Visit note: spray-equipment hire firm, two depots

They hire machines by the week to growers and contractors and want a battery multirotor for crop spraying. Different crews fly it every week. They drop it, shove it about and hose it down at night, so it must forgive rough hands and be mended with hand tools.

**Work.** 151 L of liquid, and 180 kg, because some fertiliser weighs 1.2 kg/L. At least 35 L/min, with droplets adjustable in flight from 100 to 400 microns. One charge must empty a full tank at full rate and bring the machine home. They bill by the litre, so it must report the liquid on board. The filter must come out for cleaning with liquid still in the tank.

**Power.** It must use their own packs: 68.4 V, 38 Ah, 16.5 kg, 570 A steady and 950 A for 10 s. A pack is 310 x 241 x 330 mm overall, with an 11 mm deep guide groove down each end; its blade contacts point down from a head that juts out of one long side. Their charging is planned on 52 kW in a hover with a full tank of water.

**Size and mass.** 140 kg empty with packs. It takes off from a 5 m square mat and travels on a trailer deck 2.2 m square, packed by two people without tools.

**Abuse.** A 2 g landing fully loaded. A 200 N sideways shove at any rotor. One dead motor must still allow a controlled landing. A hirer must not be able to plug a pack in backwards, or take off with a rotor's support left unlocked after transport.

**Business.** 200 a year. Works cost under 20,000 dollars without packs.

**Our side.** We mill, turn, cut and bend sheet and tube, weld, print plastics and build electronics. Foundries, moulders, extruders, formers and coaters are within a day's drive. We do not lay up composites.

The designer's answer:

**Lifting 339 kg off a 5 m mat**

Adding up the pieces gives me about 159 kg empty, not the 140 asked for. I size on that: 310 kg with water, 339 kg with dense fertiliser.

Hover power sets the rotor size. Four columns of 1.86 m rotors need about 52 kW with water aboard. Induced power goes with one over diameter, so 1.6 m rotors would need about 60 kW. The rotors must be big.

Eight of them side by side in a ring would sit on a circle of at least 2.43 m radius and measure 6.7 m across. That misses the mat. Four single rotors would fit, but one dead motor would end the flight. So I stack them: four arms, each with a rotor above and one below. The axes stand 2.44 m apart in front and 2.62 m behind, and the whole measures about 4.5 x 4.4 m with the blades out.

Each rotor is driven directly, since a reducer would be one more wearing part in a hire fleet. In a hover with water the upper motor needs 37 N m at 1,610 rpm. With 180 kg that grows to 37 x 339/310 = 40 N m, against 42 rated. I want a greatest thrust of 1.5 x 310 kg, or 4.56 kN, which takes 56 N m, the motor's ten-second peak. At 38 rpm/V that is 223 A, within a 250 A power stage. The pods lean 4.5 degrees inward. The upper and lower motors lean sideways by 4.5 and 2.5 degrees, so that thrust helps torque in a turn.

52 kW at 68.4 V is 760 A. One pack gives 570 A, so there are two. They drop between the side beams, above the tank. Their plus and minus blades differ in width (30 and 22 mm), so the plus blade cannot enter the minus slot.

**Arms that fold and cannot be forgotten**

At full thrust each pod pulls 1.14 kN. The rear stub carries that 1,367 mm from its socket: 1.56 kN m, or 180 MPa in a 65 x 3 mm tube. The arm tube, 65 x 2 mm, sees 140 MPa where it leaves the hinge. Stock carbon-epoxy tube, good for 600 MPa, takes this at little weight. It is only cut, drilled, bonded and pinned, with the pins in the neutral plane.

The hinge pin stands upright, so lift does not try to fold the arm. The moment there, 1.14 kN x 947 mm = 1.08 kN m, becomes 16 kN on two bushes 68 mm apart, or about 59 MPa on each. The latch sees only side loads. A 200 N shove at the rotor gives 200 x 947/85 = 2.2 kN along the arm's normal, about 2.3 kN on the sloping latch. Its hook stops past centre and an index pin locks it. A sensor in the moving half sees the lever only when the arm is home and the latch shut.

The rear stubs are longer, so folded rear arms lie outside the front ones. With the blades swung back along the arms, the machine is about 1.8 m wide and 1.5 m long.

The centre is a rectangle of extruded 40 x 100 x 2.5 mm beams with a cast socket at each corner. A frame milled from plate would need no foundry tools, but at 800 corners a year it would eat the cost aim. I shape the corner, hinge fork and tongue so that each serves either hand when turned over: three moulds instead of six. They are investment castings in A356, with a slide for each tube socket and feeders on the corner's thick bolt bosses.

**Blades on a budget**

Hand-laid blades would be lighter, but we would have to buy 3,200 of them a year. I choose injection-moulded PA6-GF30. The root is 16 mm thick, too thick for one sound shot, so a spar is moulded first and a skin over it.

At 2,000 rpm a blade pulls about 10 kN. Over the eye's 34 x 16 mm that is 18 MPa on average, and I estimate 70 MPa at the hole's edge. The 10 mm bolt works in double shear at 64 MPa. Two blades share a clamp that teeters 2.5 degrees either way on two bushes, damped by rubber pads.

Motor bases, bells and controller cases run to 1,600 a year each, which pays for die casting. Bearing and magnet seats are turned afterwards.

**Liquid, from cap to disc**

The tank is rotomoulded HDPE with a 4 mm wall: it resists the chemicals, and 200 a year suits the tool. It hangs from two cross tubes on four load cells, which weigh what is left. One end of each tube lets its strap slide 10 mm either way for heat and moulding tolerance. About two thirds of the load hangs in front. At 2 g the liquid alone gives 1.16 kN x 354 mm = 0.41 kN m with the sliding strap at its outer end, about 128 MPa at the front tube's hanger hole; the tank's own weight adds about a tenth.

Two pumps of 21 L/min share a tee under the sump. The strainer unscrews downward by hand. It needs 57 mm and has 69 mm to the ground, and a sprung poppet shuts the tank as it leaves.

With a motor dead, the others can at best hold up a full tank for ten seconds. So a 110 mm flap under its left side drops the load when the flight computer frees the latch, and a 50 mm vent on top lets air in. The liquid stands about 335 mm above the flap and sinks to 160 as 92 L leave, so it runs out at 2.17 m/s on average: 0.6 x 95 cm² x 2.17 m/s = 12.4 L/s, or 110 kg of fertiliser in 7.4 s. The latch needs no current to stay shut.

Pressure nozzles tie droplet size to flow. Spinning discs set it by speed, so I use four, on two folding booms. The outer discs hang about 215 mm from the rear rotors' axes, in the wash. Each nozzle has its own unbroken hose inside the boom.

A sprung sleeve holds the boom spread or stowed: 310 N on an edge 12.4 mm from the pivot, nearly 4 N m.

**Legs, covers and wiring**

The skids are bent 40 x 3 mm tube, splayed 14.4 degrees to a track of about 860 mm. A 2 g landing puts 1.7 kN on each leg. Below the front brace that bends the leg by about 0.25 kN m in the splay plane, or 85 MPa.

Nose, hood and spray-controller cover are vacuum-formed ASA, because injection tools this large would not pay at 200 a year. Small posts and the pump tee are sintered nylon, which needs no tool.

Each motor has its own 250 A fuse and 25 mm² pair, run inside stub, hinge and tube to a plug on its power stage. An arm therefore comes off without cutting a wire. A loose coil in the tube pays out what folding takes. At full thrust an upper motor's pair carries 212 A for up to ten seconds, 6% too much for a 200 A fuse. On the hub cover the 68 V radars have differently coded sockets from the 12 V sensors. The 68 V work lamps need such coding too, not yet in the model.

**Building and mending**

Skids and cross braces come first. The tank slides in between the legs and the frame is bolted on top. Pumps, booms, arms, and the nose's electronics and covers follow, then blades and packs. A motor comes off whole: a straight driver reaches its screws through two holes in the fan cover.

**Against the visit note**

- 151 L: met; it reaches 258 + 335 = 593 mm, below the filler at 642. 180 kg: not shown; thrust is 1.37 times the weight at 339 kg, but the hover needs 40 of the rated 42 N m, both estimates. A bench run must prove the motor, or its stator must grow.
- 52 kW with water: still open. The model below takes about 52, with nothing spare, and the larger blade eyes add mass, so it must be worked out again, then measured in a hover. Fertiliser takes about 60 kW.
- 140 kg empty: missed, about 159 kg. Metal booms and glass-filled blades are part of the price. I see no cheap way to save 19 kg, so before tools are ordered I ask the hire firm: will 159 kg do, plus what the larger blade eyes add?
- Mat and trailer: met, 4.5 of 5 m and 1.8 of 2.2 m at the widest. Two people fold it without tools, but need a ramp to load its 126 kg without packs.
- One tank a charge: met by calculation. Spraying takes 151/42 = 3.6 minutes; the packs last 6 in a hover with a full tank of water and 5 with fertiliser.
- 35 L/min: met by calculation; the pumps give 42 at 2.5 bar, of which the longest 7 mm hose takes about 1. Droplet size: to be tested.
- Liquid on board: load cells fitted, accuracy to be tested. Filter cleaned with liquid in the tank: met; the poppet shuts within 8 mm of the strainer's 10 mm thread.
- Their packs, not reversible: met; turned round, the blades are 250 mm from the socket. Blade widths must be checked on a real pack. No flight with an arm unlatched: the sensor is there, the software lock is to be tested.
- Dead motor: thrust with a full load isn't shown, so the motors' peak torque must be measured, and raised if short; control, dump valve and vent to be tested before a machine goes out, since only 3% of thrust is spare until liquid has gone. Two diagonal pods at half thrust and two at full give 3.4 kN against 3.3 kN fully loaded, and only for the motors' ten seconds. At the rated 42 N m that falls to 3.4 x 42/56 = 2.55 kN, or 260 kg, so the dump valve sheds 110 kg in 7.4 of those ten seconds, and then all but what lies in the sump: 229 kg leaves thrust for control and for the mass that the larger blade eyes add.
- 200 N shove: met by calculation; the latch's cast lug sees about 30 MPa, and A356 yields above 80. 2 g landing: to be drop-tested, since the legs also bend lengthwise.
- Hosing down: seals and coatings are chosen for it; to be tested.
- Hand tools: motors, arms and legs unbolt, but a broken stub is bonded into the frame: missed until its socket clamps.
- Cost: not costed; the 20,000 dollars need a priced parts list before release. Turn-over castings, moulded blades and formed covers serve it.

The blade eye, its bush and the clamp must grow wider, not thicker, so that the shots stay sound and the eye's edge sees at most 40 MPa: moist PA6-GF30 breaks near 100 MPa, and a propeller root should hold twice its pull, or 140 MPa as drawn and 80 once widened. No machine goes out before such blades, not yet in the model below, pass spin and fatigue tests.

Weak spots still open: the boom detent may give way in hard braking, and needs a spring sized for it. The spray cover's wall has a narrow forming window, so the former must try it first. Inside that sealed box, the flowmeter and load-cell plugs are alike but wired differently, and only distance keeps them apart: they need different keys.

design.py (build123d, millimetres) builds the pieces and their assembly, and ends with product, the parts list, where each made piece names the folder of its shop programs. Part 1 of 4:

FILE: design.py
"""Crop-spraying multirotor: four folding arms, eight coaxial rotors, a 151 L tank and four atomisers. The nose points to -y."""
from collections import defaultdict, namedtuple
from functools import cache
from math import atan2, cos, degrees, radians, sin, sqrt, tan

from build123d import *


# A machined hole. kind: "through", "blind", "ream" (through), "tap" (blind, depth of thread) or "tap through"; sink: countersink diameter.
Bore = namedtuple("Bore", "at along d depth kind sink", defaults=("through", 0))
PITCH = {3: 0.5, 4: 0.7, 5: 0.8, 6: 1, 8: 1.25, 10: 1.5, 12: 1.75, 36: 2}
X, Y, Z = Vector(1, 0, 0), Vector(0, 1, 0), Vector(0, 0, 1)
BOTH = (1, -1)
CUT = Mode.SUBTRACT


def polar(r, angle, z=0):
    return Vector(r * cos(radians(angle)), r * sin(radians(angle)), z)


def ring_of(r, count, first=0, z=0):
    return [polar(r, first + 360 * k / count, z) for k in range(count)]


# Skeleton
arm_z, arm_angle = 935, 42.5
root_x, front_y, rear_y = 230, -343, 257
front_reach, rear_reach = 1345, 1467  # arm root to rotor axis
outer_arm = 947  # hinge to rotor axis
pod_tilt, motor_cant = 4.5, {1: 4.5, -1: 2.5}  # pods lean inward; upper and lower motor lean sideways, so that thrust helps torque in a turn
front_fold, rear_fold = 134.8, 130.2  # folded, each arm lies in the other's clip
tube_d, sleeve_d = 65, 76
tube_wall, stub_wall, socket_d, cross_pin_d = 2, 3, tube_d + 0.4, 6  # bonded and pinned

# Centre frame
beam_w, beam_h, beam_wall, beam_r = 40, 100, 2.5, 3
frame_top, frame_bottom = arm_z + beam_h / 2, arm_z - beam_h / 2
beam_in, cross_out, beam_gap, spigot_l = 20, 10, 65, 80  # from the arm root
beam_x = root_x - beam_in
side_beam_l, cross_beam_l = rear_y - front_y - 2 * beam_gap, 2 * (root_x - beam_gap)
beam_screws = [(along, z) for along in (13, 67) for z in (-38, 38)]  # from each beam's end; the spigots are bonded and screwed
node_seat, node_mouth, node_pin = 10, 100, 45
node_collar_x, node_collar_w, node_collar_h, node_collar_r = 78, 80, 96, 24
node_bolts = [(-15, 18), (-15, -42)]  # hold the leg shoes
hanger_ys, carrier_z, carrier_w, carrier_wall, carrier_r = (-249, 100), 621, 40, 3, 9
cell_h, cell_d, cell_stud = 44, 36, 18
hanger_l = (frame_bottom - carrier_z - carrier_w / 2 - cell_h) / 2  # each load cell sits midway, where side loads bend the hanger least
carrier_over, carrier_float, carrier_slot = 12, 10, 7  # the left straps slide, for the tank's moulding tolerance and its growth in the sun

# Arm hinge: x along the arm from the pivot, y toward the side that it folds to
pivot_y, pivot_d, fork_gap, fork_h = 30, 16, 43, 55
fork_mouth, fork_seat, fork_pin = -168, -74, -155
gusset_tip, gusset_tip_w, gusset_root, gusset_root_w = -146, 12, -72, 48
tongue_h, collar_x0, collar_x1, collar_r = 41.6, 62, 108, 48
tongue_seat, tongue_mouth, tongue_pin = 72, 196, 134
latch_x, latch_w, lug_w = 85, 40, 16
latch_pivot, catch = (-14, 67), (24, 57)
latch_open, past_centre, lug_nose, latch_slot_end, plunger_gap = 58, 2.5, 11, 44, 0.6
plunger_l, plunger_pin, plunger_stroke = 22, 5, 5
sensor_x, sensor_angle, sensor_r, sensor_l = 68, 55, 54, 27  # lock sensor

# Pod: z along the rotor axis
pod_h, pod_w, pod_back, pod_face, pod_plate = 76, 64, -66, 44, 10
pod_mouth, pod_seat, pod_pin = 130, 25, 105
cover_screws = [(y * 22, z * 70) for y in BOTH for z in BOTH]
cover_depth, cover_floor, cover_wall, clip_y, clip_depth = 40, 24, 3, 137, 30
motor_seat_z = {1: 81.5, -1: 79}
esc_start, esc_l, esc_w, esc_h, esc_lid_t = -318, 186, 112, 34, 1.5
esc_side, esc_below, esc_inlet, saddle_t = 60, 38, 50, 14
esc_screw_xs, esc_screw_y = (6, 180), 34
esc_screws = [(x, y * esc_screw_y) for x in esc_screw_xs for y in BOTH]
phase_ys, phase_z = (-18, 0, 18), 22

# Motor: z from the bracket's face
motor_r, rim_r, base_floor, mount_r = 82.5, 90, 5, 42
bearing_zs, bearing_w, bearing_r, shaft_r = (4, 50), 12, 21, 10  # 6004 bearings
seat_r, journal_r = bearing_r - 0.01, shaft_r - 0.01  # the outer rings are pressed; the shaft slides in by hand, with retaining compound
foot_d, foot_h, vent_r, vent_d, phase_d = 48, 2, 74.4, 9, 7  # the foot is a pilot in the bracket
stator_z, stator_h, stator_r, spigot_r = 28, 30, 75, 25
skirt_z, magnet_r, magnet_top, web_z, web_t, flange_z, bell_top, fan_cover_t = 25, 80, 59, 72, 4, 77, 82.5, 1
vane_count, vent_count, hub_screw_r, pilot_d = 28, 30, 18, 16
yoke_z, yoke_t, yoke_gap, yoke_w = bell_top + fan_cover_t, 7, 20.1, 30
teeter_h, teeter_range, yoke_l = 28, 2.5, 36
clamp_w, clamp_in, clamp_out, clamp_gap, blade_pivot = 19, 15, 15, 9, 45
teeter_pad_t = teeter_h - yoke_t - clamp_in + 0.3  # rubber dampers, squeezed 0.3
root_r, root_t, root_bush, friction_t = 24, 16, 14, 1.2  # each friction washer is squeezed to 1
# Blade sections: distance from the pivot, chord, thickness, pitch angle, leading edge
blade_rows = [(14, 43, 13, 0, 21), (60, 58, 13, 4, 25), (105, 88, 11.5, 15, 30), (150, 120, 10.5, 20, 36), (195, 129, 10, 20, 39),
              (245, 126, 9, 18.5, 39),
              (300, 120, 8.2, 17, 37.5), (360, 113, 7.5, 15.5, 35.5), (430, 104, 6.8, 14, 33), (510, 93, 6, 12.5, 29.5), (590, 83, 5.3, 11, 26),
              (670, 73, 4.7, 10, 22.5), (740, 64, 4.3, 9, 19.5), (800, 55, 4, 8, 16), (850, 45, 3.5, 7.5, 11), (885, 34, 3, 7, 5)]
blade_edge, blade_cone = 1.4, 1
spar_rows, spar_share, spar_inset, shot_wall = blade_rows[:11], 1 / 3, 4, 4.8  # the spar is the middle third of the thickness

# Landing gear
leg_d, leg_wall, leg_bend, leg_splay = 40, 3, 80, 14.4
leg_pin_z, leg_over, shoe_l, shoe_plate = 835, 22, 84, 14
shoe_in = -(node_bolts[0][1] + node_bolts[1][1]) / 2
skid_path = [(front_y + shoe_in, leg_pin_z), (-535, 20), (-290, 20), (-175, 106), (100, 106), (215, 20), (535, 20), (rear_y - shoe_in, leg_pin_z)]
brace_d, brace_wall, brace_gap, brace_bolt = 33.7, 1.5, 36, 80
front_brace_z, rear_brace_z, lamp_z, leg_bolt = 610, 275, 437, 42
tie_z, brace_tie_xs = 735, (-215, -135, 135, 215)  # cable ties
leg_sleeve_d, leg_sleeve_l, leg_bore, brace_sleeve_d, brace_mouth = 48, 110, 40.04, 42, 125

# Batteries
pack_w, pack_l, pack_h, pack_ys = 298, 170, 330, (-155, 95)
tray_z, tray_w, tray_y0, tray_y1, tray_t = 712, 308, -200, 150, 1.5
tray_screw_ys = (-50, -170, 70)
socket_x, socket_y, socket_w, socket_h, bus_zs = 60, sum(pack_ys) / 2, 72, 118, (29, 81)  # minus bar below, plus bar above
pack_blades = ((-18, 22), (18, 30))  # place and width of the minus and the plus blade: plus cannot enter the minus slot

# Tank
tank_x, tank_front, tank_rear, tank_ledge, tank_top, tank_floor, sump_z = 545, -357, 75, 578, 667, 258, 180
tank_wall, tank_r, tank_fillet, tank_parting = 4, 14, 10, -42
tail_x, tail_y, pad_y = 300, 150, -392
neck_x, neck_d, neck_h, well_z, well_r = 390, 90, 28, 642, 66
sump_lip, sump_corner = (186, pad_y, 276), (152, -150, sump_z)
belly = ((0, tank_front, 328), (0, -240, tank_floor))
level_at = (-130, tank_parting)
dump_at, dump_r, dump_latch = Vector(-318, -118, tank_floor), 60, Vector(74, 0, -12)  # drops the load when a motor fails
air_at, air_r = Vector(-205, tank_parting, tank_top), 28  # lets in air meanwhile
strap_t, strap_zs, insert_flange = 14, (540, 515, 490), 2
insert_d, outlet_d, outlet_l = 16, 36, 18
pump_z, tee_half = 139, 40
tee_screws = [(x * 60, y * 46) for x in BOTH for y in BOTH]
lead_bar_l, lead_bar_w, lead_bar_t, lead_bar_screw, lead_bar_at = 280, 15, 10, 130, 88
meter_z, meter_screw_x = 490, 45
box_z, box_depth, box_wall, box_seal = 425, 58, 2, 1.6
box_screws = [(x * 204, z * 94) for x in BOTH for z in BOTH]
box_lead_zs, box_lead_xs = (-14, 0, 14), (-102, -66, -52, -38, -24, 52, 66, 80, 110)
cell_lead_zs, clip_xs = (56, 35, -40), (-285, 285)  # load cells' leads; lead clips under the tank
box_plugs = dict(zip(box_lead_xs, ((-62, -1), (-46, -1), (-30, -1), (-10, -1), (15, 1), (10, -1), (30, -1), (46, -1), (62, -1))))  # place and row of each lead's plug

# Booms: x along the boom from its pivot
boom_pivot, boom_sweep, boom_rise, boom_fold = Vector(432, 462, 287), 32, 7, 105
boom_d, boom_wall, boom_start, boom_end, boom_pin = 28, 1.5, 118, 880, 150
knuckle_d, detent_flat, detent_r, spring_x0, spring_x1 = 30, 24, 27, 50, 115
boom_ports, boom_buffers = (222, 270, 756), (184, 324)
# Level distance from the pivot and height of the disc; neck outline; collar and its ears along the boom; recessed screw; height of the valve's seat
Nozzle = namedtuple("Nozzle", "reach z outline collar ears cup valve_z")
outer_nozzle = Nozzle(reach=1084, z=2, outline=[(-220, 86, 10), (-225, 126, 10), (-186, 151, 25), (-75, 165, 25), (20, 116, 10), (20, 60), (-36, 60),
                                                (-50, 86, 12)],
                      collar=(815, 872), ears=[(826, -1), (850, -1), (838, 1)], cup=(-85, 138), valve_z=86)
inner_nozzle = Nozzle(reach=846, z=-72, outline=[(-166, 94, 10), (-113, 157, 10), (-62, 163, 10), (-50, 143, 8), (20, 120, 10), (20, 60), (-36, 60),
                                                 (-50, 82, 12), (-100, 94, 20)],
                      collar=(733, 795), ears=[(746, 1), (782, 1)], cup=(-74, 130), valve_z=94)
valve_x, valve_neck, nozzle_screw_zs = -135, 16, (56, 80)
barrel_z, barrel_r, nozzle_wall, nozzle_half, seam, ear_t = 42, 33, 2.5, 23, 0.3, 3.5  # the halves stay apart, so that their screws squeeze the boom

# Canopy: each facet is given by three of its corners on the right side
split_z, bulkhead_y, shell_wall, shell_r, shell_fillet, shell_gap, sheet_t = 990, -410, 2, 6, 6, 0.5, 2
brow, cheek, jaw, jowl = (100, -612, split_z), (228, -492, split_z), (97, -582, 858), (218, -462, 868)
radar_y, radar_z, antenna_x, antenna_y, antenna_z = -385, 1113, 195, -375, 1071
window_w, window_h, window_z, camera_z, chin_z = 122, 98, 932, 838, 797
sensor_y, computer_y = -500, -440
bulkhead_bolts = [(x * 76, arm_z + z * 30) for x in BOTH for z in BOTH]
port_d, deck_port, bulkhead_port = 38, (120, -440), (45, 826)  # ways for the leads
angle_w, angle_t, angle_hole = 20, 2, 12  # deck
rib_x, rib_ends, rib_screw_ys, cleat_x, cleat_l = 72.5, (-562, -333), (-425, -490, -552), 132, 30
deck_screws = [(x * rib_x, dy) for x in BOTH for dy in (-11, 11)]  # from the front beam's middle
board_l, board_w, board_t, standoff_h, hub_z = 160, 90, 1.6, 10, 915
plug_row, cell_plugs = 34, [(66, y) for y in (18, 6, -6)]
hub_plugs = {"Top radar": (-60, plug_row), "Left lamp": (-40, plug_row), "Terrain radar": (-20, plug_row), "Forward radar": (0, plug_row),
             "Camera": (20, plug_row), "Right lamp": (40, plug_row), "Computer": (60, plug_row), "Motors": (50, 4),
             "rear left": (-58, -plug_row), "front left": (-22, -plug_row), "Payload": (0, -plug_row), "front right": (22, -plug_row),
             "Supply": (40, -plug_row), "rear right": (58, -plug_row)}
hub_room, hub_depth = (board_l + 6, 114), 50
hub_screws = [(x * 96, y * 45) for x in BOTH for y in BOTH]
board_holes = [(x * (board_l / 2 - 6), y * (board_w / 2 - 6)) for x in BOTH for y in BOTH]

rotor_pose = {"front right": ((-100, 1.4), (-100, 1.4)), "front left": ((92, 0), (92, 0)), "rear right": ((-82, 0.4), (-83, 1)),
              "rear left": ((47, 1.4), (72, 1))}


# ---- Features: each adds to, or cuts from, the part that is being built ----

def rounded_wire(corners, radii, closed=True):
    """A chain of lines through corners, with a tangent arc at each corner that has a radius."""
    ends = []
    for k, (corner, r) in enumerate(zip(corners, radii)):
        if not r:
            ends.append((corner,))
            continue
        back, on = (corners[k - 1] - corner).normalized(), (corners[(k + 1) % len(corners)] - corner).normalized()
        half = radians(back.get_angle(on)) / 2
        ends.append((corner + back * (r / tan(half)), corner + (back + on).normalized() * (r / sin(half) - r), corner + on * (r / tan(half))))
    edges = []
    for k, end in enumerate(ends):
        if len(end) == 3:
            edges.append(Edge.make_three_point_arc(*end))
        following = ends[(k + 1) % len(ends)][0]
        if (closed or k < len(ends) - 1) and (following - end[-1]).length > 1e-6:
            edges.append(Edge.make_line(end[-1], following))
    return Wire(edges)


def sketch(plane, corners):
    """A face on plane through corners (u, v) or (u, v, radius)."""
    if sum(a[0] * b[1] - b[0] * a[1] for a, b in zip(corners, corners[1:] + corners[:1])) < 0:
        corners = corners[::-1]
    return Face(rounded_wire([plane.from_local_coords((c[0], c[1], 0)) for c in corners], [c[2] if len(c) > 2 else 0 for c in corners]))


def rect(w, h, r=0, u=0, v=0):
    return [(u + a * w / 2, v + b * h / 2, r) for a, b in ((1, 1), (-1, 1), (-1, -1), (1, -1))]


def mirrored_u(corners):
    return corners + [(-c[0], *c[1:]) for c in corners[::-1] if c[0]]


def mirrored_v(corners):
    return corners + [(c[0], -c[1], *c[2:]) for c in corners[::-1] if c[1]]


def at_x(x):
    """Sketch plane (y, z) that pads toward +x."""
    return Plane.YZ.offset(x)


def at_y(y):
    """Sketch plane (x, z) that pads toward -y."""
    return Plane.XZ.offset(-y)


def at_z(z):
    return Plane.XY.offset(z)


def pad(plane, corners, depth, mode=Mode.ADD):
    extrude(sketch(plane, corners), depth, dir=plane.z_dir, mode=mode)


def inset(corners, by):
    """The outline moved inward, its radii following."""
    sense = 1 if sum(a[0] * b[1] - b[0] * a[1] for a, b in zip(corners, corners[1:] + corners[:1])) > 0 else -1
    flat, smaller = [Vector(c[0], c[1]) for c in corners], []
    for k, c in enumerate(corners):
        a, b = (Z.cross(side).normalized() * sense for side in (flat[k] - flat[k - 1], flat[(k + 1) % len(flat)] - flat[k]))
        moved = flat[k] + (a + b) * (by / (1 + a.dot(b)))
        convex = 1 if a.cross(b).Z * sense > 0 else -1
        smaller.append((moved.X, moved.Y, c[2] - convex * by if len(c) > 2 and c[2] else 0))
    return smaller


def drafted(plane, corners, depth, draft, mode=Mode.ADD):
    """A pad whose sides lean in by the draft angle."""
    loft([sketch(plane, corners), sketch(plane.offset(depth), inset(corners, abs(depth) * tan(radians(draft))))], ruled=True, mode=mode)


def turned(profile, at=(0, 0, 0), axis=Z, mode=Mode.ADD):
    """Revolves the profile (radius, distance along the axis)."""
    across = X if abs(axis.X) < 1e-9 else Z.cross(axis).normalized()
    revolve(sketch(Plane(at, across, across.cross(axis)), profile), Axis(at, axis), mode=mode)


def rod(at, along, d, length, mode=Mode.ADD):
    add(Solid.make_cylinder(d / 2, length, Plane(at, z_dir=along)), mode=mode)


def block(xs, ys, zs, mode=Mode.ADD):
    add(Solid.make_box(*(abs(b - a) for a, b in (xs, ys, zs)), Plane((min(xs), min(ys), min(zs)))), mode=mode)


def drill(holes):
    """Cuts machined holes; a blind thread has its tap drill's run-out and point below it."""
    tools = []
    for hole in holes:
        r, way = hole.d / 2, Vector(hole.along)
        profile = [(0, 0), *([(hole.sink / 2, 0), (r, hole.sink / 2 - r)] if hole.sink else [(r, 0)]), (r, hole.depth)]
        if hole.kind == "tap":
            core, floor = round(hole.d - PITCH[hole.d], 1) / 2, hole.depth + 3 * PITCH[hole.d]
            profile += [(core, hole.depth), (core, floor), (0, floor + core * 0.6)]
        else:
            profile.append((0, hole.depth + r * 0.6 * (hole.kind == "blind")))
        across = Plane(hole.at, z_dir=way).x_dir
        tools.append(Solid.revolve(sketch(Plane(hole.at, across, across.cross(way)), profile), 360, Axis(hole.at, way)))
    if tools:
        add(tools, mode=CUT)


def facets(inside, *triples):
    """Outward planes through triples of corners, each with its mirror image; two corners give a facet that runs straight across."""
    planes = []
    for corners in triples:
        across = len(corners) == 2
        for side in (1,) if across or inside[0] else BOTH:
            a, b, *c = (Vector(side * p[0], p[1], p[2]) for p in corners)
            normal = (b - a).cross(X if across else c[0] - a).normalized()
            planes.append(Plane(a, z_dir=normal if normal.dot(a - Vector(inside)) > 0 else -normal))
    return planes


def faceted(planes, radius, wall=0):
    """The body within planes, its edges rounded to radius; with wall, the room inside it."""
    core = Solid.make_box(3000, 3000, 3000, Plane((-1500, -1500, -1000)))
    for plane in planes:
        core = core.split(plane.offset(-radius), Keep.BOTTOM)
    return core.offset_3d(None, radius - wall, kind=Kind.ARC)


def on_facet(plane, through, along):
    """Where the line through a point meets the facet."""
    return Vector(through) + along * ((plane.origin - Vector(through)).dot(plane.z_dir) / along.dot(plane.z_dir))


def round_tube(d, wall, x0, x1, holes=()):
    with BuildPart() as tube:
        with BuildSketch(at_x(x0)):
            Circle(d / 2)
            Circle(d / 2 - wall, mode=CUT)
        extrude(amount=x1 - x0)
        drill(holes)
    return tube.part


def box_tube(w, h, wall, r, length, holes):
    with BuildPart() as tube:
        with BuildSketch(Plane.YZ):
            RectangleRounded(w, h, r)
            RectangleRounded(w - 2 * wall, h - 2 * wall, r - wall, mode=CUT)
        extrude(amount=length / 2, both=True)
        drill(holes)
    return tube.part


def plate(corners, thickness, holes):
    """A flat piece with round holes (x, y, d)."""
    with BuildPart() as flat:
        pad(Plane.XY, corners, thickness)
        drill([Bore((x, y, 0), Z, d, thickness) for x, y, d in holes])
    return flat.part


def other_hand(piece, about):
    with BuildPart() as mirrored:
        add(piece)
        mirror(about=about, mode=Mode.REPLACE)
    return mirrored.part


def washer(bore, d, t):
    with BuildPart() as ring:
        turned([(bore / 2, 0), (d / 2, 0), (d / 2, t), (bore / 2, t)])
    return ring.part


# ---- Arms: stock carbon-epoxy tube. The cross pins lie in the neutral plane, and are drilled for through the bonded sockets ----

def pin_holes(*xs):
    return [Bore((x, tube_d / 2, 0), -Y, cross_pin_d, tube_d) for x in xs]


def make_stub(reach):
    return round_tube(tube_d, stub_wall, node_seat, reach - outer_arm + fork_seat, pin_holes(node_pin, reach - outer_arm + fork_pin))


def make_arm_tube(side):
    """Two outlets take the controllers' leads."""
    outlets = [Bore(X * (outer_arm + esc_start + esc_inlet) + out * (tube_d / 2), -out, 24, 10) for out in (Y * -side, -Z)]
    return round_tube(tube_d, tube_wall, tongue_seat, outer_arm - pod_seat, [*pin_holes(tongue_pin, outer_arm - pod_pin), *outlets])


def tube_socket(mouth, inward, depth, way_depth=0):
    """Glue seat for an arm tube, with its lead-in and the cable way behind it."""
    r = socket_d / 2
    turned([(0, 0), (r + 1, 0), (r, 1), (r, depth), (0, depth)], mouth, inward, CUT)
    if way_depth:
        rod(mouth, inward, 54, way_depth, CUT)


fork_holes = [Bore((0, pivot_y, fork_h), -Z, pivot_d, 2 * fork_h, "ream"), Bore((fork_pin, sleeve_d / 2, 0), -Y, cross_pin_d, sleeve_d),
              *[Bore((latch_x + lug_w / 2, latch_pivot[0], s * latch_pivot[1]), -X, 8, lug_w, "ream") for s in BOTH],
              Bore((latch_x, -fork_h, 0), Y, 8, fork_h - collar_r, "tap through")]
fork_reliefs = [rect(32, 2 * fork_gap + 10, 4, x) for x in (-36, 37)]
fork_channel = mirrored_v([(60, fork_gap), (-30, fork_gap, 4), (-41, 32, 4)])


def make_hinge_fork(holes=fork_holes):
    """Fixed half. It has a latch lug above and below, so that it serves either hand when turned over."""
    with BuildPart() as panels:  # they leave crossed ribs on the half collar
        for s in BOTH:
            pad(at_y(-30), [(latch_x, s * 9, 2), (latch_x + 15, s * 30, 2), (latch_x - 15, s * 30, 2)], 30)
            pad(at_y(-30), [(latch_x + s * 7, 0, 2), (latch_x + s * 19, 20, 2), (latch_x + s * 19, -20, 2)], 30)
        rod((0, 0, 0), X, 2 * fork_h - 4, collar_x1, CUT)
    with BuildPart() as fork:
        pad(at_z(-fork_h), [(-72, -46), (60, -46), (60, 28, 10), (16, 52, 20), (-20, 52, 20), (-72, 40)], 2 * fork_h)
        for s in BOTH:
            pad(at_x(-72), [(-46, s * 36), (-46, s * fork_h), (-27, s * fork_h)], 126, CUT)
        # Half collar: it carries the stop screw, which is set so that the latch shuts tight
        pad(at_x(54), mirrored_v([(0, fork_h), (-fork_h, fork_h, fork_h)]), collar_x1 - 54)
        rod((60, 0, 0), X, 2 * collar_r + 1, 60, CUT)
        add(panels.part, mode=CUT)
        pad(at_x(-66), fork_channel, 126, CUT)
        for relief in fork_reliefs:
            pad(at_y(60), relief, 80, CUT)
        turned([(0, fork_mouth), (sleeve_d / 2, fork_mouth, 2), (sleeve_d / 2, -70), (0, -70)], axis=X)
        loft([sketch(at_x(gusset_tip), rect(gusset_tip_w, 73, 2)), sketch(at_x(gusset_root), rect(gusset_root_w, 2 * fork_h - 2, 2))], ruled=True)
        tube_socket((fork_mouth, 0, 0), X, fork_seat - fork_mouth, 104)
        for s in BOTH:
            y, z = latch_pivot
            pad(at_x(latch_x - lug_w / 2), [(y - 10, s * 45), (y - 10, s * (z + 10), 10), (y + 10, s * (z + 10), 10), (y + 10, s * fork_h),
                                            (0, s * fork_h), (0, s * 51)], lug_w)
        drill(holes)
    return fork.part


latch_line = (Vector(0, *catch) - Vector(0, *latch_pivot)).normalized()


def by_catch(along, across=0, side=1):
    """(y, z) of a place beyond the catch pin on the latch's line, and above that line."""
    p = Vector(0, *catch) + latch_line * along + X.cross(latch_line) * across
    return p.Y, side * p.Z


def sensor_way(side=1):
    return Y.rotate(Axis.X, side * sensor_angle)


tongue_holes = [Bore((0, pivot_y, tongue_h), -Z, 18, 2 * tongue_h, "ream"), Bore((tongue_pin, sleeve_d / 2, 0), -Y, cross_pin_d, sleeve_d),
                *[Bore((latch_x + lug_w / 2, catch[0], s * catch[1]), -X, 8, lug_w, "ream") for s in BOTH],
                *[Bore((latch_x, *by_catch(lug_nose, 0, s)), Vector(0, -latch_line.Y, -s * latch_line.Z), plunger_pin + 1, 4.6, "blind")
                  for s in BOTH],
                *[Bore(X * sensor_x + sensor_way(s) * sensor_r, -sensor_way(s), 4.1, sensor_l + 1) for s in BOTH]]


def make_hinge_tongue(holes=tongue_holes):
    """Moving half: two leaves and a barrel for the bushes; the cables pass between the leaves."""
    with BuildPart() as tongue:
        turned([(0, collar_x0), (collar_r, collar_x0, 2), (collar_r, collar_x1, 3), (sleeve_d / 2, collar_x1 + 14, 10),
                (sleeve_d / 2, tongue_mouth, 2), (0, tongue_mouth)], axis=X)
        for z in (-tongue_h, tongue_h - 11):
            pad(at_z(z), [(-18, pivot_y + 18, 18), (-18, 14, 18), (50, -22, 10), (76, -22), (76, 22), (70, 40, 10), (14, pivot_y + 18, 18)], 11)
        rod((0, pivot_y, -35), Z, 30, 70)
        tube_socket((tongue_mouth, 0, 0), -X, tongue_mouth - tongue_seat, tongue_mouth - collar_x0)
        for s in BOTH:
            crest = by_catch(lug_nose, 10, s)
            pad(at_x(latch_x - lug_w / 2), [(0, s * 44), (0, s * 53), (catch[0] - 8, crest[1], 6), (*crest, 5), by_catch(lug_nose, -24, s)], lug_w)
        drill(holes)
    return tongue.part


pin_profile = [(0, fork_h + 5), (12, fork_h + 5), (13, fork_h + 4), (13, fork_h), (7.98, fork_h), (7.98, 1 - fork_h), (7, -fork_h), (0, -fork_h)]
pin_hole = Bore((0, 0, -fork_h), Z, 8, 18, "tap")


def make_hinge_pin():
    with BuildPart() as pin:
        turned(pin_profile)
        drill([pin_hole])
    return pin.part


def make_flanged_bush(d, length):
    with BuildPart() as bush:
        turned([(d / 2, 1), (d / 2 + 4, 1), (d / 2 + 4, 0), (d / 2 + 1, 0), (d / 2 + 1, 1 - length), (d / 2, 1 - length)])
    return bush.part


latch_roof = 67
latch_slot = (-lug_w / 2 - 0.7, lug_w / 2)  # room for the wave washer on one side
latch_holes = [Bore((latch_w / 2, *latch_pivot), -X, 8, latch_w, "ream"), Bore((0, *by_catch(39)), -latch_line, 10, 20, "tap through")]


def make_latch_lever():
    """Its hook is a cam that draws the catch pin in by 1 mm and stops past centre, so that the arm's load holds it shut. An index pin secures it."""
    hook = Plane((-latch_w / 2, *catch), latch_line.rotate(Axis.X, -past_centre), X)
    with BuildPart() as lever:
        pad(at_x(-latch_w / 2), [(-28, 56, 10), (-28, 84, 14), (14, 84, 30), (48, 64, 30), (64, 32, 3), (57, 28, 3), (42, 42, 20), (22, 48, 20),
                                 (4, 56, 10)], latch_w)
        pad(hook, [(4, 4, 3.2), (-4.6, 4, 3.2), (-5, -6), (-8.5, -18), (4, -18)], latch_w, CUT)
        for ys, top in (((-50, latch_slot_end), latch_roof), ((-50, 4), 90)):
            pad(at_z(20), [(x, y, 5.5) for x, y in zip((*latch_slot, *latch_slot[::-1]), (ys[0], ys[0], ys[1], ys[1]))], top - 20, CUT)
        drill(latch_holes)
    return lever.part


def make_lock_sensor():
    """Sits in the moving half and sees the lever's cheek, so it reports only an arm that is home with its latch shut."""
    with BuildPart() as sensor:
        rod((0, 0, 0), -Z, 4, sensor_l)
    return sensor.part


# ---- Pods ----

pod_axes = Plane(Pos(0, 0, -(pod_face + clip_depth / 2) * sin(radians(pod_tilt))) * Rot(0, -pod_tilt, 0))  # brings the clip level with the arm


def motor_seat(level, hand=1):
    """On the bracket, with z up; level: 1 upper, -1 lower."""
    return Plane(pod_axes.location * Pos(0, 0, level * motor_seat_z[level]) * Rot(-hand * level * motor_cant[level], 0, 0))


bracket_holes = [*[Bore(motor_seat(s).from_local_coords(p), motor_seat(s).z_dir * -s, 6, 20 - 2 * s, "tap through") for s in BOTH
                   for p in ring_of(mount_r, 4, 45)],
                 *[Bore(pod_axes.from_local_coords((pod_face, y, z)), -pod_axes.x_dir, 4, 10, "tap") for y, z in cover_screws],
                 *[Bore(motor_seat(s).origin, motor_seat(s).z_dir * -s, foot_d, 21) for s in BOTH],
                 Bore((-pod_pin, sleeve_d / 2, 0), -Y, cross_pin_d, sleeve_d)]


def bracket_hollow(wall=3.5, beyond=0):
    """Its floor runs along the arm, the way that the core draws out."""
    with BuildPart() as hollow:
        pad(pod_axes.offset(-pod_h), mirrored_v([(pod_face + 60, pod_w - wall), (pod_back + wall, pod_w - wall, 56 - wall)]),
            2 * pod_h - pod_plate + beyond)
        split(bisect_by=at_z(pod_axes.from_local_coords((pod_face, 0, pod_plate - pod_h)).Z - beyond))
    return hollow.part


def make_pod_bracket_right(holes=bracket_holes):
    """For the front right and the rear left arm. Ribs under the roof and on the floor take the threads."""
    hollow, between_ribs = bracket_hollow(), bracket_hollow(beyond=6)
    with BuildPart() as room:
        add(between_ribs)
        for s in BOTH:
            block((-100, 120), (s * 16, s * 36), (-100, 100), CUT)
        add(hollow)
    with BuildPart() as bracket:
        pad(pod_axes.offset(-100), mirrored_v([(pod_face, pod_w), (pod_back, pod_w, 56)]), 200)
        split(bisect_by=motor_seat(1), keep=Keep.BOTTOM)
        split(bisect_by=motor_seat(-1))
        add(room.part, mode=CUT)
        turned([(0, pod_seat - 4), (sleeve_d / 2, pod_seat - 4, 2), (sleeve_d / 2, pod_mouth, 2), (0, pod_mouth)], axis=-X)
        tube_socket((-pod_mouth, 0, 0), X, pod_mouth - pod_seat, pod_mouth - pod_seat + 5)
        drill(holes)
    return bracket.part


def make_pod_bracket_left():
    return other_hand(make_pod_bracket_right(), Plane.XZ)


def cover_cap(wall=0):
    """The cap of the pod cover with its two recesses; with wall, the room inside it. x: across, y: up, z: outward."""
    with BuildPart() as cap:
        loft([sketch(Plane.XY, rect(2 * (pod_w - wall), 2 * (pod_h - 0.5 - wall), 8 - wall)),
              sketch(at_z(cover_depth - wall), rect(2 * (pod_w - 12 - wall * 0.7), 2 * (pod_h - 1.5 - wall), 8 - wall))], ruled=True)
        for s in BOTH:
            drafted(at_z(cover_depth + 1), rect(80 + 2 * wall, 70 + 2 * wall, 12 + wall, 0, s * 71), cover_floor - wall - cover_depth - 1, 5, CUT)
    return cap.part


clip_r, clip_draft, lip_at, lip_w, lip_h, lip_l = sleeve_d / 2 + 1.2, 1.5, 11.5, 8, 2.6, 24
clip_pockets = [[(50, 12, 2), (94, 10, 2), (92, 0, 2), (94, -10, 2), (50, -12, 2)],
                *[[(u, s * v, 1.5) for u, v in pocket] for s in BOTH
                  for pocket in ([(50, 15), (96, 13), (103, 25), (50, 42)], [(50, 60), (50, 45.5), (105, 27.5), (116, 37), (111, 51.5)],
                                 [(114.5, 51), (119, 39), (134, 42.6), (152.5, 42.6), (152.5, 46.6)])]]


def make_pod_cover():
    """Closes the bracket; its ribbed clip takes the neighbouring arm's hinge sleeve when the arms are folded."""
    cap, room = cover_cap(), cover_cap(cover_wall)
    with BuildPart() as cover:
        add(cap)
        drafted(Plane.XY, mirrored_v([(48, 64), (clip_y + 19, 49, 3), (clip_y + 19, clip_r, 3),
                                      (clip_y - clip_r, clip_r, sleeve_d / 2)]), clip_depth, clip_draft)
        add(room, mode=CUT)
        for pocket in clip_pockets:
            drafted(Plane.XY, pocket, clip_depth - cover_wall, 0.6, CUT)
        for u, v in cover_screws:
            turned([(0, 0), (4.6, 0), (4.85, cover_floor - 1), (0, cover_floor - 1)], (u, v, 0))
            turned([(0, 0), (2.5, 0), (2.25, cover_floor), (0, cover_floor)], (u, v, 0), mode=CUT)
    return cover.part


def make_clip_lip():
    """The sleeve squeezes each lip by 1 mm on its way into the clip, and is held behind them."""
    with BuildPart() as lip:
        pad(at_x(-lip_l / 2), mirrored_u([(lip_w / 2, 0), (lip_w / 2, lip_h, lip_h - 0.1)]), lip_l)
    return lip.part


saddle_screw, saddle_ear = 43, 49
saddle_holes = [*[Bore((esc_side, s * esc_screw_y, saddle_t / 2), -X, 4, 9, "tap") for s in BOTH],
                *[Bore((s * esc_screw_y, -esc_below, saddle_t / 2), Y, 4, 9, "tap") for s in BOTH],
                Bore((-12, saddle_screw, saddle_t / 2), X, 5.5, 10.5), Bore((12, saddle_screw, saddle_t / 2), -X, 5, 10.5, "tap through")]


def make_controller_saddle():
    """Slit collar on the arm tube, with one face for the side controller and one for the lower."""
    with BuildPart() as saddle:
        pad(Plane.XY, [(esc_side, 40, 2), (44, 40, 3), (44, 27, 7), (30, 27, 7), (12, 35, 3.2), (12, saddle_ear, 2), (-12, saddle_ear, 2),
                       (-12, 35, 3.2),
                       (-40, 26, 25), (-40, -esc_below, 3), (esc_side, -esc_below, 1)], saddle_t)
        rod((0, 0, 0), Z, tube_d + 0.04, saddle_t, CUT)
        block((-1.5, 1.5), (0, 50), (0, saddle_t), CUT)
        drill(saddle_holes)
    return saddle.part


arm_lamp_at = Vector(22, 0, esc_h)
esc_case_holes = [*[Bore((esc_l, y, phase_z), -X, 10, 6) for y in phase_ys], Bore(arm_lamp_at, -Z, 5, 2.5)]


def controller_room():
    with BuildPart() as room:
        drafted(at_z(esc_lid_t), rect(esc_l - 5, esc_w - 5, 4.5, esc_l / 2), esc_h - esc_lid_t - 2.5, 2)
        drafted(at_z(esc_h - 3), rect(31, 79, 3, 154), 8.5, 4)
        for x, y in esc_screws:
            drafted(at_z(esc_h), rect(20, 9.4, 4.5, x + (-5.3 if x < esc_l / 2 else 5.3), y), -esc_h, 1, CUT)
    return room.part


def make_controller_case(holes=esc_case_holes):
    room = controller_room()
    with BuildPart() as case:
        drafted(at_z(esc_lid_t), rect(esc_l, esc_w, 7, esc_l / 2), esc_h - esc_lid_t, 2)
        drafted(at_z(esc_h), rect(36, 84, 5, 154), 8, 4)  # hood over the phase terminals
        for k in range(9):
            drafted(at_z(esc_h), rect(3.2, esc_w - 8, 0, 76 + 6.5 * k), 6, 4)  # cooling fins
        add(room, mode=CUT)
        for x, y in esc_screws:
            turned([(0, 0), (2.25, 0), (2.7, esc_h), (0, esc_h)], (x, y, 0), mode=CUT)
        drill(holes)
    return case.part


def make_controller_lid():
    """Bedded in silicone sealant."""
    return plate(rect(esc_l, esc_w, 7, esc_l / 2), esc_lid_t, [(esc_inlet, 0, 24), *[(x, y, 4.5) for x, y in esc_screws]])


def make_power_stage():
    """Three-phase bridge: its transistors are bonded to the case under the fins."""
    roof = esc_h - 2.5
    with BuildPart() as stage:
        pad(at_z(roof - 4), rect(150, 96, 3, esc_l / 2), 1.6)
        with Locations((102, 0, roof - 1.2)), GridLocations(16, 14, 3, 6):
            Box(11, 10, 2.4)
        for y in (-38, -24, 24, 38):
            rod((24, y, roof - 10), X, 12.5, 36)  # link capacitors
        for y in phase_ys:
            block((154, 166), (y - 5, y + 5), (phase_z - 5, roof - 4))
        block((esc_inlet - 9, esc_inlet + 9), (-13, 13), (roof - 14, roof - 4))  # supply and CAN plug
    return stage.part


def make_phase_gland():
    with BuildPart() as gland:
        pad(at_x(0), rect(58, 20, 5), 6)
        for y in phase_ys:
            turned([(0, -7), (4.8, -7), (5.8, -3.6), (5.3, -3.6), (5.3, 0), (7, 0), (7, 12), (5.5, 18), (0, 18)], (0, y, 0), X)
            rod((-7, y, 0), X, 7, 25, CUT)
    return gland.part


def make_lead_boot(reach):
    """Runs from a controller's lid into the arm tube."""
    with BuildPart() as boot:
        turned([(10, esc_lid_t + 2), (14, esc_lid_t + 2), (14, esc_lid_t), (12.3, esc_lid_t), (12.3, 26 - reach), (11.5, 24 - reach),
                (10, 24 - reach)])
    return boot.part


def make_arm_lamp():
    with BuildPart() as lamp:
        drafted(Plane.XY, rect(16, 100, 5), 5, 15)
    return lamp.part


# ---- Motors ----

base_holes = [*[Bore(p, Z, 6.6, base_floor) for p in ring_of(mount_r, 4, 45)], *[Bore(p, Z, vent_d, 16) for p in ring_of(vent_r, vent_count, 6)]]
spigot_top = bearing_zs[1] + bearing_w
base_foot = [(foot_d / 2 - 0.55, -foot_h), (foot_d / 2 - 0.05, 0.5 - foot_h), (foot_d / 2 - 0.05, 0)]


def make_motor_base(holes=base_holes):
    low, high = bearing_zs[0] + bearing_w, bearing_zs[1]
    with BuildPart() as base:
        turned([(seat_r + 0.5, -foot_h), *base_foot, (70, 0), (motor_r - 0.4, 11, 3), (motor_r, 18), (79.5, 18), (79, 12.5, 2), (69.5, base_floor, 3),
                (26.4, base_floor, 1),
                (26, stator_z), (spigot_r, stator_z), (spigot_r, spigot_top - 0.5), (spigot_r - 0.5, spigot_top), (seat_r + 0.5, spigot_top),
                (seat_r, spigot_top - 0.5), (seat_r, high), (19.7, high), (19.7, low), (seat_r, low), (seat_r, 0.5 - foot_h)])
        for k in range(4):  # ribs on which the stator stands
            drafted(Plane((0, 0, base_floor - 1), polar(1, 90 * k), Z), rect(9, 4.2, 0, 28.5), stator_z - base_floor + 1, 1.5)
        drill(holes)
    return base.part


def make_stator():
    """36 wound teeth on a spoked carrier."""
    teeth = [(p.X, p.Y) for k in range(36) for p in (polar(70, 10 * k - 4), polar(stator_r, 10 * k - 4), polar(stator_r, 10 * k + 4),
                                                     polar(70, 10 * k + 4))]
    with BuildPart() as stator:
        pad(Plane.XY, teeth, stator_h)
        rod((0, 0, 0), Z, 120, stator_h, CUT)
        turned([(spigot_r, 0), (30, 0), (30, 12), (51, 12), (51, 0), (56, 0), (58, -6), (69, -6), (71, 0), (71, stator_h), (69, stator_h + 6),
                (58, stator_h + 6),
                (56, stator_h), (51, stator_h), (51, 18), (30, 18), (30, stator_h), (spigot_r, stator_h)])
        drill([Bore(p, Z, 17, stator_h) for p in ring_of(mount_r - 1, 8)])
    return stator.part


def make_magnet_ring():
    """Steel ring with 42 bonded magnets."""
    step, h = 360 / 42, magnet_top - skirt_z - 2
    poles = [(p.X, p.Y) for k in range(42) for p in (polar(78, step * (k - 0.5)), polar(75.8, step * k - 3.4), polar(75.8, step * k + 3.4))]
    with BuildPart() as ring:
        rod((0, 0, -h), Z, 2 * magnet_r - 0.06, h)
        pad(at_z(-h), poles, h, CUT)
    return ring.part


bell_holes = [Bore(p, -Z, 6.6, bell_top - flange_z) for p in ring_of(hub_screw_r, 4, 45, bell_top)]


def make_motor_bell(holes=bell_holes):
    """Its vanes draw cooling air up through the stator and out at the rim."""
    deck = web_z + web_t
    with BuildPart() as vane:
        drafted(at_z(deck), rect(16, 7, 1.5, rim_r - 9), bell_top - deck, 4)
    with BuildPart() as bell:
        turned([(pilot_d / 2, flange_z), (25.5, flange_z, 1), (26.5, web_z, 1), (78.3, web_z, 2), (79, magnet_top), (magnet_r, magnet_top),
                (magnet_r, skirt_z + 0.5), (magnet_r + 0.5, skirt_z),
                (motor_r - 0.4, skirt_z), (motor_r + 0.2, 68, 2), (rim_r, 73.5), (rim_r, deck), (30.5, deck, 1.5), (29.5, bell_top),
                (pilot_d / 2, bell_top)])
        with PolarLocations(0, vane_count):
            add(vane.part)
        for p in ring_of(motor_r + 2, 7, 0, 74):  # lugs under the rim
            turned([(0, 0), (3.4, 0), (3, 9, 1), (0, 9)], p, -Z)
        with Locations(*ring_of(53, 6, 0, web_z + web_t / 2)):
            Cone(18.4, 18, web_t, mode=CUT)
        drill(holes)
    return bell.part


shaft_top, groove_r, groove_w = yoke_z + 5, 9.5, 1.3  # groove for DIN 471 20 x 1.2
shaft_holes = [Bore(p, -Z, 6, 8, "tap through") for p in ring_of(hub_screw_r, 4, 45, flange_z)]
shaft_bore = Bore((0, 0, -2), Z, 10, 64, "blind")
shaft_lower = [(shaft_r - 1, -2), (journal_r, -1), (journal_r, spigot_top), (12.5, spigot_top), (12.5, flange_z - 8), (24, flange_z - 8),
               (24, flange_z)]
shaft_upper = [(7, shaft_top), (7.98, shaft_top - 1), (7.98, flange_z)]


def make_motor_shaft():
    with BuildPart() as shaft:
        turned([(0, -2), *shaft_lower, *shaft_upper[::-1], (0, shaft_top)])
        turned(rect(2, groove_w, 0, groove_r + 1, bearing_zs[0] - groove_w / 2), mode=CUT)
        drill([*shaft_holes, shaft_bore])
    return shaft.part


def make_circlip():
    with BuildPart() as clip:
        rod((0.6, 0, 0), Z, 23, 1.2)
        pad(Plane.XY, rect(6, 11, 2, -10.4), 1.2)
        block((-15, 0), (-1, 1), (0, 1.2), CUT)
        drill([Bore((0, 0, 0), Z, 2 * groove_r, 1.2), *[Bore((-11.2, s * 3.2, 0), Z, 2, 1.2) for s in BOTH]])
    return clip.part


def make_fan_cover():
    """Through its two access holes, turned over each in turn, a straight driver reaches the mounting screws: the motor comes off in one piece."""
    with BuildPart() as cover:
        rod((0, 0, 0), Z, 2 * rim_r - 2, fan_cover_t)
        drill([Bore((0, 0, 0), Z, pilot_d + 0.3, fan_cover_t), *[Bore(p, Z, 6.6, fan_cover_t) for p in ring_of(hub_screw_r, 4, 45)],
               *[Bore(p, Z, 12, fan_cover_t) for p in ring_of(mount_r, 2, 60)]])
    return cover.part


# ---- Rotors ----

yoke_holes = [Bore((0, 0, yoke_t), -Z, pilot_d, yoke_t, "ream"), *[Bore(p, -Z, 6.6, yoke_t, sink=13.5) for p in ring_of(hub_screw_r, 4, 45, yoke_t)],
              Bore((0, yoke_w, teeter_h), -Y, 10, 2 * yoke_w, "ream")]


def make_teeter_yoke():
    with BuildPart() as yoke:
        pad(Plane.XY, rect(2 * yoke_l, 2 * yoke_w, 12), yoke_t)
        for s in BOTH:
            pad(at_z(yoke_t), rect(24, yoke_w - yoke_gap, 3, 0, s * (yoke_w + yoke_gap) / 2), teeter_h + 10 - yoke_t)
        drill(yoke_holes)
    return yoke.part


def make_teeter_pad():
    return plate(rect(12, 34, 1, yoke_l - 6), teeter_pad_t, [])


clamp_holes = [Bore((0, clamp_w, 0), -Y, 12, 2 * clamp_w, "ream"),
               *[Bore((s * blade_pivot, 0, clamp_out), -Z, 10, clamp_in + clamp_out, "ream") for s in BOTH]]


def make_blade_clamp():
    with BuildPart() as clamp:
        pad(at_z(-clamp_in), rect(2 * (blade_pivot + 17), 2 * clamp_w, 18), clamp_in + clamp_out)
        for s in BOTH:
            pad(at_y(clamp_w), rect(60, 2 * clamp_gap, 5.5, s * (blade_pivot - root_r - 5 + 30)), 2 * clamp_w, CUT)
        drill(clamp_holes)
    return clamp.part


def blade_section(s, chord, thickness, pitch, lead, share=1, span=(0, 1)):
    """A flat-bottomed aerofoil whose edges end in small lands; with share and span, a thinner and narrower one on the same mean line."""
    rise = max(0, s - 80) * tan(radians(blade_cone))
    camber = 0.35 * min(1, max(0, (s - 48) / 100))  # the shank is symmetric

    def face(off):
        return Edge.make_bezier(*[Vector(s, lead - along * chord, rise + (lead - along * chord) * tan(radians(pitch)) + off * blade_edge
                                         + (camber + off) * (thickness - blade_edge) * full)
                                  for along, full in ((0, 0), (0.03, 0.87), (0.36, 1.73), (1, 0))]).trim(*span)

    top, bottom = face(share / 2), face(-share / 2)
    return Face(Wire([top, Edge.make_line(top @ 1, bottom @ 1), bottom, Edge.make_line(bottom @ 0, top @ 0)]))


root_outline = mirrored_v([(44, 15, 6), (24, root_r, 20), (-root_r, root_r, root_r - 5)])
bush_seat = Bore((0, 0, root_t / 2), -Z, root_bush, root_t, "ream")


def blade_sections():
    return [blade_section(*row) for row in blade_rows]


def spar_sections():
    """It lies where the aerofoil is too thick for one shot, and so narrows toward its tip."""
    return [blade_section(*row, spar_share, (0.2 * thin, 0.94 - 0.45 * thin)) for row in spar_rows for thin in [(shot_wall / row[2]) ** 2]]


def blade_form(sections, outline, thickness):
    with BuildPart() as form:
        loft(sections)
        for s in BOTH:
            drafted(Plane.XY, outline, s * thickness / 2, 1)
    return form.part


@cache
def blade_body():
    return blade_form(blade_sections(), root_outline, root_t)


@cache
def spar_body():
    return blade_form(spar_sections(), inset(root_outline, spar_inset), root_t * spar_share)


def make_blade_spar_ccw():
    """The solid blade is moulded in two shots, spar and skin, so that its thick root has no voids."""
    body = spar_body()
    with BuildPart() as spar:
        add(body)
        drill([bush_seat])
    return spar.part


def make_blade_ccw():
    """Fibre-filled nylon, moulded over spar and bush. The eye carries 10 kN at 2000 rpm, 70 MPa at its edge."""
    body, spar = blade_body(), spar_body()
    with BuildPart() as blade:
        add(body)
        drill([bush_seat])
        add(spar, mode=CUT)
    return blade.part


def make_blade_spar_cw():
    return other_hand(make_blade_spar_ccw(), Plane.XZ)


def make_blade_cw():
    return other_hand(make_blade_ccw(), Plane.XZ)


# ---- Centre frame ----

beam_axes = Plane((0, 0, 0), polar(1, -arm_angle), Z)  # the frame's outward directions, seen from an arm
node_bolt_spots = [beam_axes.from_local_coords((u, v, beam_h / 2)) for u, v in node_bolts]
spigot_w, spigot_h, spigot_wall = beam_w - 2 * beam_wall - 0.4, beam_h - 2 * beam_wall - 0.4, 9
hanger_along = hanger_ys[0] - front_y - beam_gap  # the front hangers' bolts clamp through a web of the spigot
# For each beam screw: where it meets the spigot, and the way out
spigot_screws = [(beam_axes.from_local_coords(middle - along * (beam_gap + way_in) + out * (spigot_w / 2) + Z * z), beam_axes.from_local_coords(out))
                 for middle, along, across in ((X * -beam_in, Y, X), (Y * cross_out, X, Y)) for out in (across, -across) for way_in, z in beam_screws]
node_holes = [*[Bore(p, -Z, 9, beam_h) for p in node_bolt_spots], *[Bore(p, -out, 6, spigot_wall, "tap through") for p, out in spigot_screws],
              Bore((node_pin, sleeve_d / 2, 0), -Y, cross_pin_d, sleeve_d), Bore((node_seat, 0, 0), -X, 31, 86),
              Bore(beam_axes.from_local_coords((-beam_in, -beam_gap - hanger_along, spigot_h / 2)), -Z, 11, spigot_h)]

def make_arm_root(holes=node_holes):
    """Corner of the frame: a socket for the stub and a spigot for each beam. Turned over, it serves the other hand."""
    low = beam_axes.offset(-beam_h / 2)
    with BuildPart() as root:
        pad(low, [(-beam_gap, cross_out - 20), (-beam_gap, cross_out + 20), (-26, 30), (31, -32), (0, -beam_gap), (-beam_w, -beam_gap)], beam_h)
        # A web between the two cells leads the arm's moment straight to the side beam
        pad(low, [(-61, -10, 3), (-61, 16, 6), (-25, 16, 2), (-25, 9, 4.5), (-11, 7, 6), (-1, -5, 6), (-17, -32, 3), (-24, -33, 5), (-24, -61, 3),
                  (-37.5, -61, 3)], beam_h, CUT)
        pad(low, [(7, -10, 4), (24, -31, 4), (-5, -61, 2), (-5, -32, 9)], beam_h, CUT)
        for start, along, pockets in (((-beam_in, -beam_gap), -Y, ((3, hanger_along - 9), (hanger_along + 9, spigot_l - 3))),
                                      ((-beam_gap, cross_out), -X, ((3, spigot_l - 3),))):
            spigot = Plane(beam_axes.from_local_coords((*start, -spigot_h / 2)), beam_axes.from_local_coords(along), Z)
            pad(spigot, rect(spigot_l, spigot_w, 0, spigot_l / 2), spigot_h)
            for a, b, wall in (*[(a, b, spigot_wall) for a, b in pockets], (max(pockets[-1][0], 20), 60, 4.5)):
                pad(spigot, rect(b - a, spigot_w - 2 * wall, 4, (a + b) / 2), spigot_h, CUT)
        turned([(0, node_seat), (45, node_seat), (sleeve_d / 2 - 0.5, 34), (0, 34)], axis=X)
        pad(at_x(0), rect(92, beam_h, 0), node_seat + 1)
        pad(at_x(node_collar_x), rect(node_collar_w, node_collar_h, node_collar_r), node_mouth - node_collar_x)
        loft([sketch(at_x(node_seat + 1), rect(66, beam_h, 3)), sketch(at_x(node_collar_x), rect(20, 80, 3))], ruled=True)
        rod((10, 0, 0), X, sleeve_d, 70)
        tube_socket((node_mouth, 0, 0), -X, node_mouth - node_seat)
        drill(holes)
    return root.part


def beam_end_holes(length):
    return [Bore((s * (length / 2 - along), beam_w / 2, z), -Y, 6.6, beam_w) for s in BOTH for along, z in beam_screws]


mid_y = (front_y + rear_y) / 2
side_beam_holes = [*beam_end_holes(side_beam_l),
                   *[Bore((y - mid_y, 0, beam_h / 2), -Z, d, beam_h) for ys, d in ((hanger_ys, 11), (tray_screw_ys, 6.6)) for y in ys]]
rear_beam_holes = beam_end_holes(cross_beam_l)
front_beam_holes = [*rear_beam_holes, *[Bore((x, s * beam_w / 2, z - arm_z), Y * -s, d, beam_wall) for s, d in ((1, 5.5), (-1, 10.2))
                                        for x, z in bulkhead_bolts],
                    *[Bore((x, y, beam_h / 2), -Z, 6, beam_wall, sink=7) for x, y in deck_screws]]


def make_side_beam():
    return box_tube(beam_w, beam_h, beam_wall, beam_r, side_beam_l, side_beam_holes)


def make_front_beam():
    return box_tube(beam_w, beam_h, beam_wall, beam_r, cross_beam_l, front_beam_holes)


def make_rear_beam():
    return box_tube(beam_w, beam_h, beam_wall, beam_r, cross_beam_l, rear_beam_holes)


# ---- Batteries ----

bend_r = 2
socket_screws = [(s * socket_x + dx, socket_y) for s in BOTH for dx in (-26, 26)]
bus_cover_screw = (-socket_x, socket_y - 35)
tray_floor_holes = [*[(x, y, 6.6) for x, y in socket_screws], (*bus_cover_screw, 4),
                    *[(40 * i, y + dy, 24) for i in range(-3, 4) for y in pack_ys for dy in (-20, 20)]]
tray_flange_holes = [*[(y, 6.6) for y in tray_screw_ys], (hanger_ys[1], 28)]


def make_battery_tray():
    w, out = tray_w / 2, bend_r + tray_t
    with BuildPart() as tray:
        pad(at_y(tray_y1), mirrored_u([(w, tray_z, out), (w, frame_bottom - tray_t, bend_r), (root_x, frame_bottom - tray_t), (root_x, frame_bottom),
                                       (w - tray_t, frame_bottom, out), (w - tray_t, tray_z + tray_t, bend_r)]), tray_y1 - tray_y0)
        drill([Bore((x, y, tray_z), Z, d, tray_t) for x, y, d in tray_floor_holes])
        drill([Bore((s * beam_x, y, frame_bottom), -Z, d, tray_t) for s in BOTH for y, d in tray_flange_holes])
    return tray.part


groove_depth, guide_play = 11, 0.5
guide_l, guide_w, guide_h = beam_x - beam_w / 2 - pack_w / 2 + groove_depth - guide_play, 20, 52
guide_top, lock_z = 72, 61  # its horn stands above the beam and carries the pack's index pin
guide_lock = Bore((guide_l, 0, lock_z), -X, 10, plunger_l - 2, "tap through")
guide_holes = [Bore((0, 0, s * 18), X, 5.5, guide_l) for s in BOTH]
guide_sink = guide_l - 40
guide_sinks = [Bore(Vector(hole.at) + X * guide_l, -X, 9.5, guide_sink) for hole in guide_holes]
side_beam_holes += [Bore((y - mid_y, beam_w / 2, hole.at[2]), -Y, 7, beam_wall, sink=8) for y in pack_ys for hole in guide_holes]


def make_pack_guide():
    """Runs in the battery's side groove and locates it both ways."""
    horn = guide_l - guide_lock.depth
    with BuildPart() as guide:
        pad(at_y(guide_w / 2), [(0, -guide_h / 2), (guide_l, -guide_h / 2), (guide_l, guide_top), (horn, guide_top), (horn, guide_h / 2),
                                (0, guide_h / 2)], guide_w)
        drill([*guide_holes, *guide_sinks, guide_lock])
    return guide.part


def make_battery():
    floor = pack_w / 2 - groove_depth
    with BuildPart() as pack:
        pad(Plane.XY, rect(pack_w, pack_l, 10), pack_h - 70)
        drafted(at_z(pack_h - 70), rect(pack_w + 12, pack_l + 12, 18), 40, 6)
        pad(at_y(14), mirrored_u([(100, pack_h - 32), (85, pack_h, 10)]), 28)  # handle
        pad(at_y(15), rect(140, 18, 6, 0, pack_h - 21), 30, CUT)
        with Locations((0, 0, 145)), GridLocations(31, pack_l, 9, 2):
            Box(7, 10, 215, mode=CUT)
        for s in BOTH:
            block((s * floor, s * pack_w), (-guide_w / 2 - 0.3, guide_w / 2 + 0.3), (0, pack_h), CUT)
            drafted(Plane.XY, rect(30, guide_w + 6, 0, s * (floor + 12)), 12, 15, CUT)  # lead-in
            rod((s * floor, 0, arm_z + lock_z - tray_z - tray_t), X * -s, plunger_pin + 1, 8, CUT)
        block((socket_x - socket_w / 2, socket_x + socket_w / 2), (pack_l / 2 - 6, socket_y - pack_ys[0] + 25), (socket_h, socket_h + 50))
        for x, w in pack_blades:
            pad(at_z(socket_h - 30), rect(4, w, 0, socket_x + x, socket_y - pack_ys[0]), 30)
    return pack.part


def make_battery_socket():
    """Its sprung contacts float 1 mm each way. Each pole's terminal runs from face to face, so the rear pack's socket is turned round with its pack."""
    with BuildPart() as socket:
        pad(Plane.XY, rect(socket_w, 50, 5), socket_h)
        for x, w in pack_blades:
            pad(at_z(socket_h - 31), rect(6, w + 2, 0, x), 31, CUT)
        drill(unit_taps["Battery socket"])
    return socket.part


bus_w, bus_t, bus_end, bus_step, fuse_l, lug_t = 44, 3, 120, 11, 24, 3


def bus_spots(x):
    """Four terminals round a place on a bar."""
    return [(x + a * bus_step, b * bus_step) for a in BOTH for b in BOTH]


motor_spots, (spray_spot, hub_spot, computer_spot, _) = [*bus_spots(bus_end), *bus_spots(-bus_end)], bus_spots(0)
socket_spots = [(s * socket_x, b * bus_step) for s in BOTH for b in BOTH]


def make_bus_bar():
    return plate(rect(2 * bus_end + 42, bus_w, 4), bus_t,
                 [*[(*p, 6.6) for p in (*motor_spots, spray_spot, hub_spot, computer_spot)], *[(*p, 9) for p in socket_spots]])


bus_cover_h, bus_cover_wall = socket_h - 6, 1.8


def bus_cover_body(wall=0):
    """With wall, the room inside it."""
    x, front, rear = bus_end + 27, socket_y - 38, socket_y + 38
    notch = bus_cover_screw[0]
    outline = [(notch + 9, front + 9, 2), (notch + 9, front, 4), (x, front, 5), (x, rear, 5), (-x, rear, 5), (-x, front, 5), (notch - 9, front, 4),
               (notch - 9, front + 9, 2)]
    with BuildPart() as body:
        drafted(Plane.XY, inset(outline, wall), bus_cover_h - wall, 1)
    return body.part


def make_bus_cover():
    """Keeps fingers and spray off the bus bars, and steadies the arms' cables. It stands on the tray."""
    skin, room, (x, y) = bus_cover_body(), bus_cover_body(bus_cover_wall), bus_cover_screw
    with BuildPart() as cover:
        add(skin)
        pad(Plane.XY, rect(20, 11, 0, x, y + 1.5), bus_cover_wall)
        turned([(0, 0), (3.8, 0), (3.6, 12), (0, 12)], (x, y, 0))
        add(room, mode=CUT)
        for window in (*[rect(socket_w + 1, 50.6, 5, s * socket_x, socket_y) for s in BOTH],
                       *[rect(43, 38, 5, at, socket_y - 14) for at in (-bus_end, 0, bus_end)]):
            pad(at_z(bus_cover_h - bus_cover_wall), window, bus_cover_wall, CUT)
        drill([Bore((x, y, 0), Z, 2.7, 12)])
    return cover.part


def make_terminal_fuse():
    with BuildPart() as fuse:
        pad(Plane.XY, rect(20, 20, 3), fuse_l)
        drill(unit_taps["Terminal fuse"])
    return fuse.part


def make_cable_lug():
    with BuildPart() as lug:
        pad(Plane.XY, rect(16, 20, 6), lug_t)
        drill([Bore((0, 0, 0), Z, 6.6, lug_t)])
    return lug.part


# ---- Landing gear ----

def leg_x(z):
    return beam_x + (frame_bottom - z) * tan(radians(leg_splay))


def leg_at(side, end, z):
    """Centre of a leg at height z, and the way up along it; end: 0 front, -1 rear."""
    top, foot = (Vector(side * leg_x(h), y, h) for y, h in (skid_path[end], skid_path[-2 if end else 1]))
    return foot + (top - foot) * ((z - foot.Z) / (top.Z - foot.Z)), (top - foot).normalized()


# The skid frame in its own plane: x lengthwise, y up the splay
skid_corners = [Vector(y, z / cos(radians(leg_splay))) for y, z in skid_path]
skid_holes = [Bore(skid_corners[k] + Z * (leg_d / 2), -Z, 10.5, leg_d) for k in (0, -1)]
skid_line = [skid_corners[0] + (skid_corners[0] - skid_corners[1]).normalized() * leg_over, *skid_corners[1:-1],
             skid_corners[-1] + (skid_corners[-1] - skid_corners[-2]).normalized() * leg_over]


def make_skid_frame():
    with BuildPart() as skid:
        with BuildSketch(Plane(skid_line[0], Z, skid_line[1] - skid_line[0])):
            Circle(leg_d / 2)
            Circle(leg_d / 2 - leg_wall, mode=CUT)
        sweep(path=rounded_wire(skid_line, [0, *[leg_bend] * 6, 0], closed=False))
        drill(skid_holes)
    return skid.part


shoe_cheek, shoe_across = leg_d / 2 + 6, polar(1, leg_splay)
shoe_pin = Vector(leg_x(leg_pin_z) - beam_x, leg_pin_z - frame_bottom)
shoe_holes = [Bore(shoe_pin + shoe_across * shoe_cheek, -shoe_across, 10.5, 2 * shoe_cheek),
              *[Bore((beam_in + u, 0, v + shoe_in), -Y, 8, shoe_plate, "tap through") for u, v in node_bolts]]
shoe_profile = [(n / cos(radians(leg_splay)) + drop * tan(radians(leg_splay)), -drop, r)
                for n, drop, r in mirrored_u([(shoe_cheek, 0, 2), (shoe_cheek, 76, 2), (leg_d / 2 + 0.02, 76, 2), (leg_d / 2 + 0.02, shoe_plate, 3)])]


def make_leg_shoe():
    with BuildPart() as shoe:
        pad(at_z(-shoe_l / 2), shoe_profile, shoe_l)
        drill(shoe_holes)
    return shoe.part


ear_w, slit_w = 9, 2


def ear_holes(plane, d, bolt_zs):
    return [Bore(plane.from_local_coords((d / 2 + 6, ear_w, z)), -plane.y_dir, 5.5, 2 * ear_w) for z in bolt_zs]
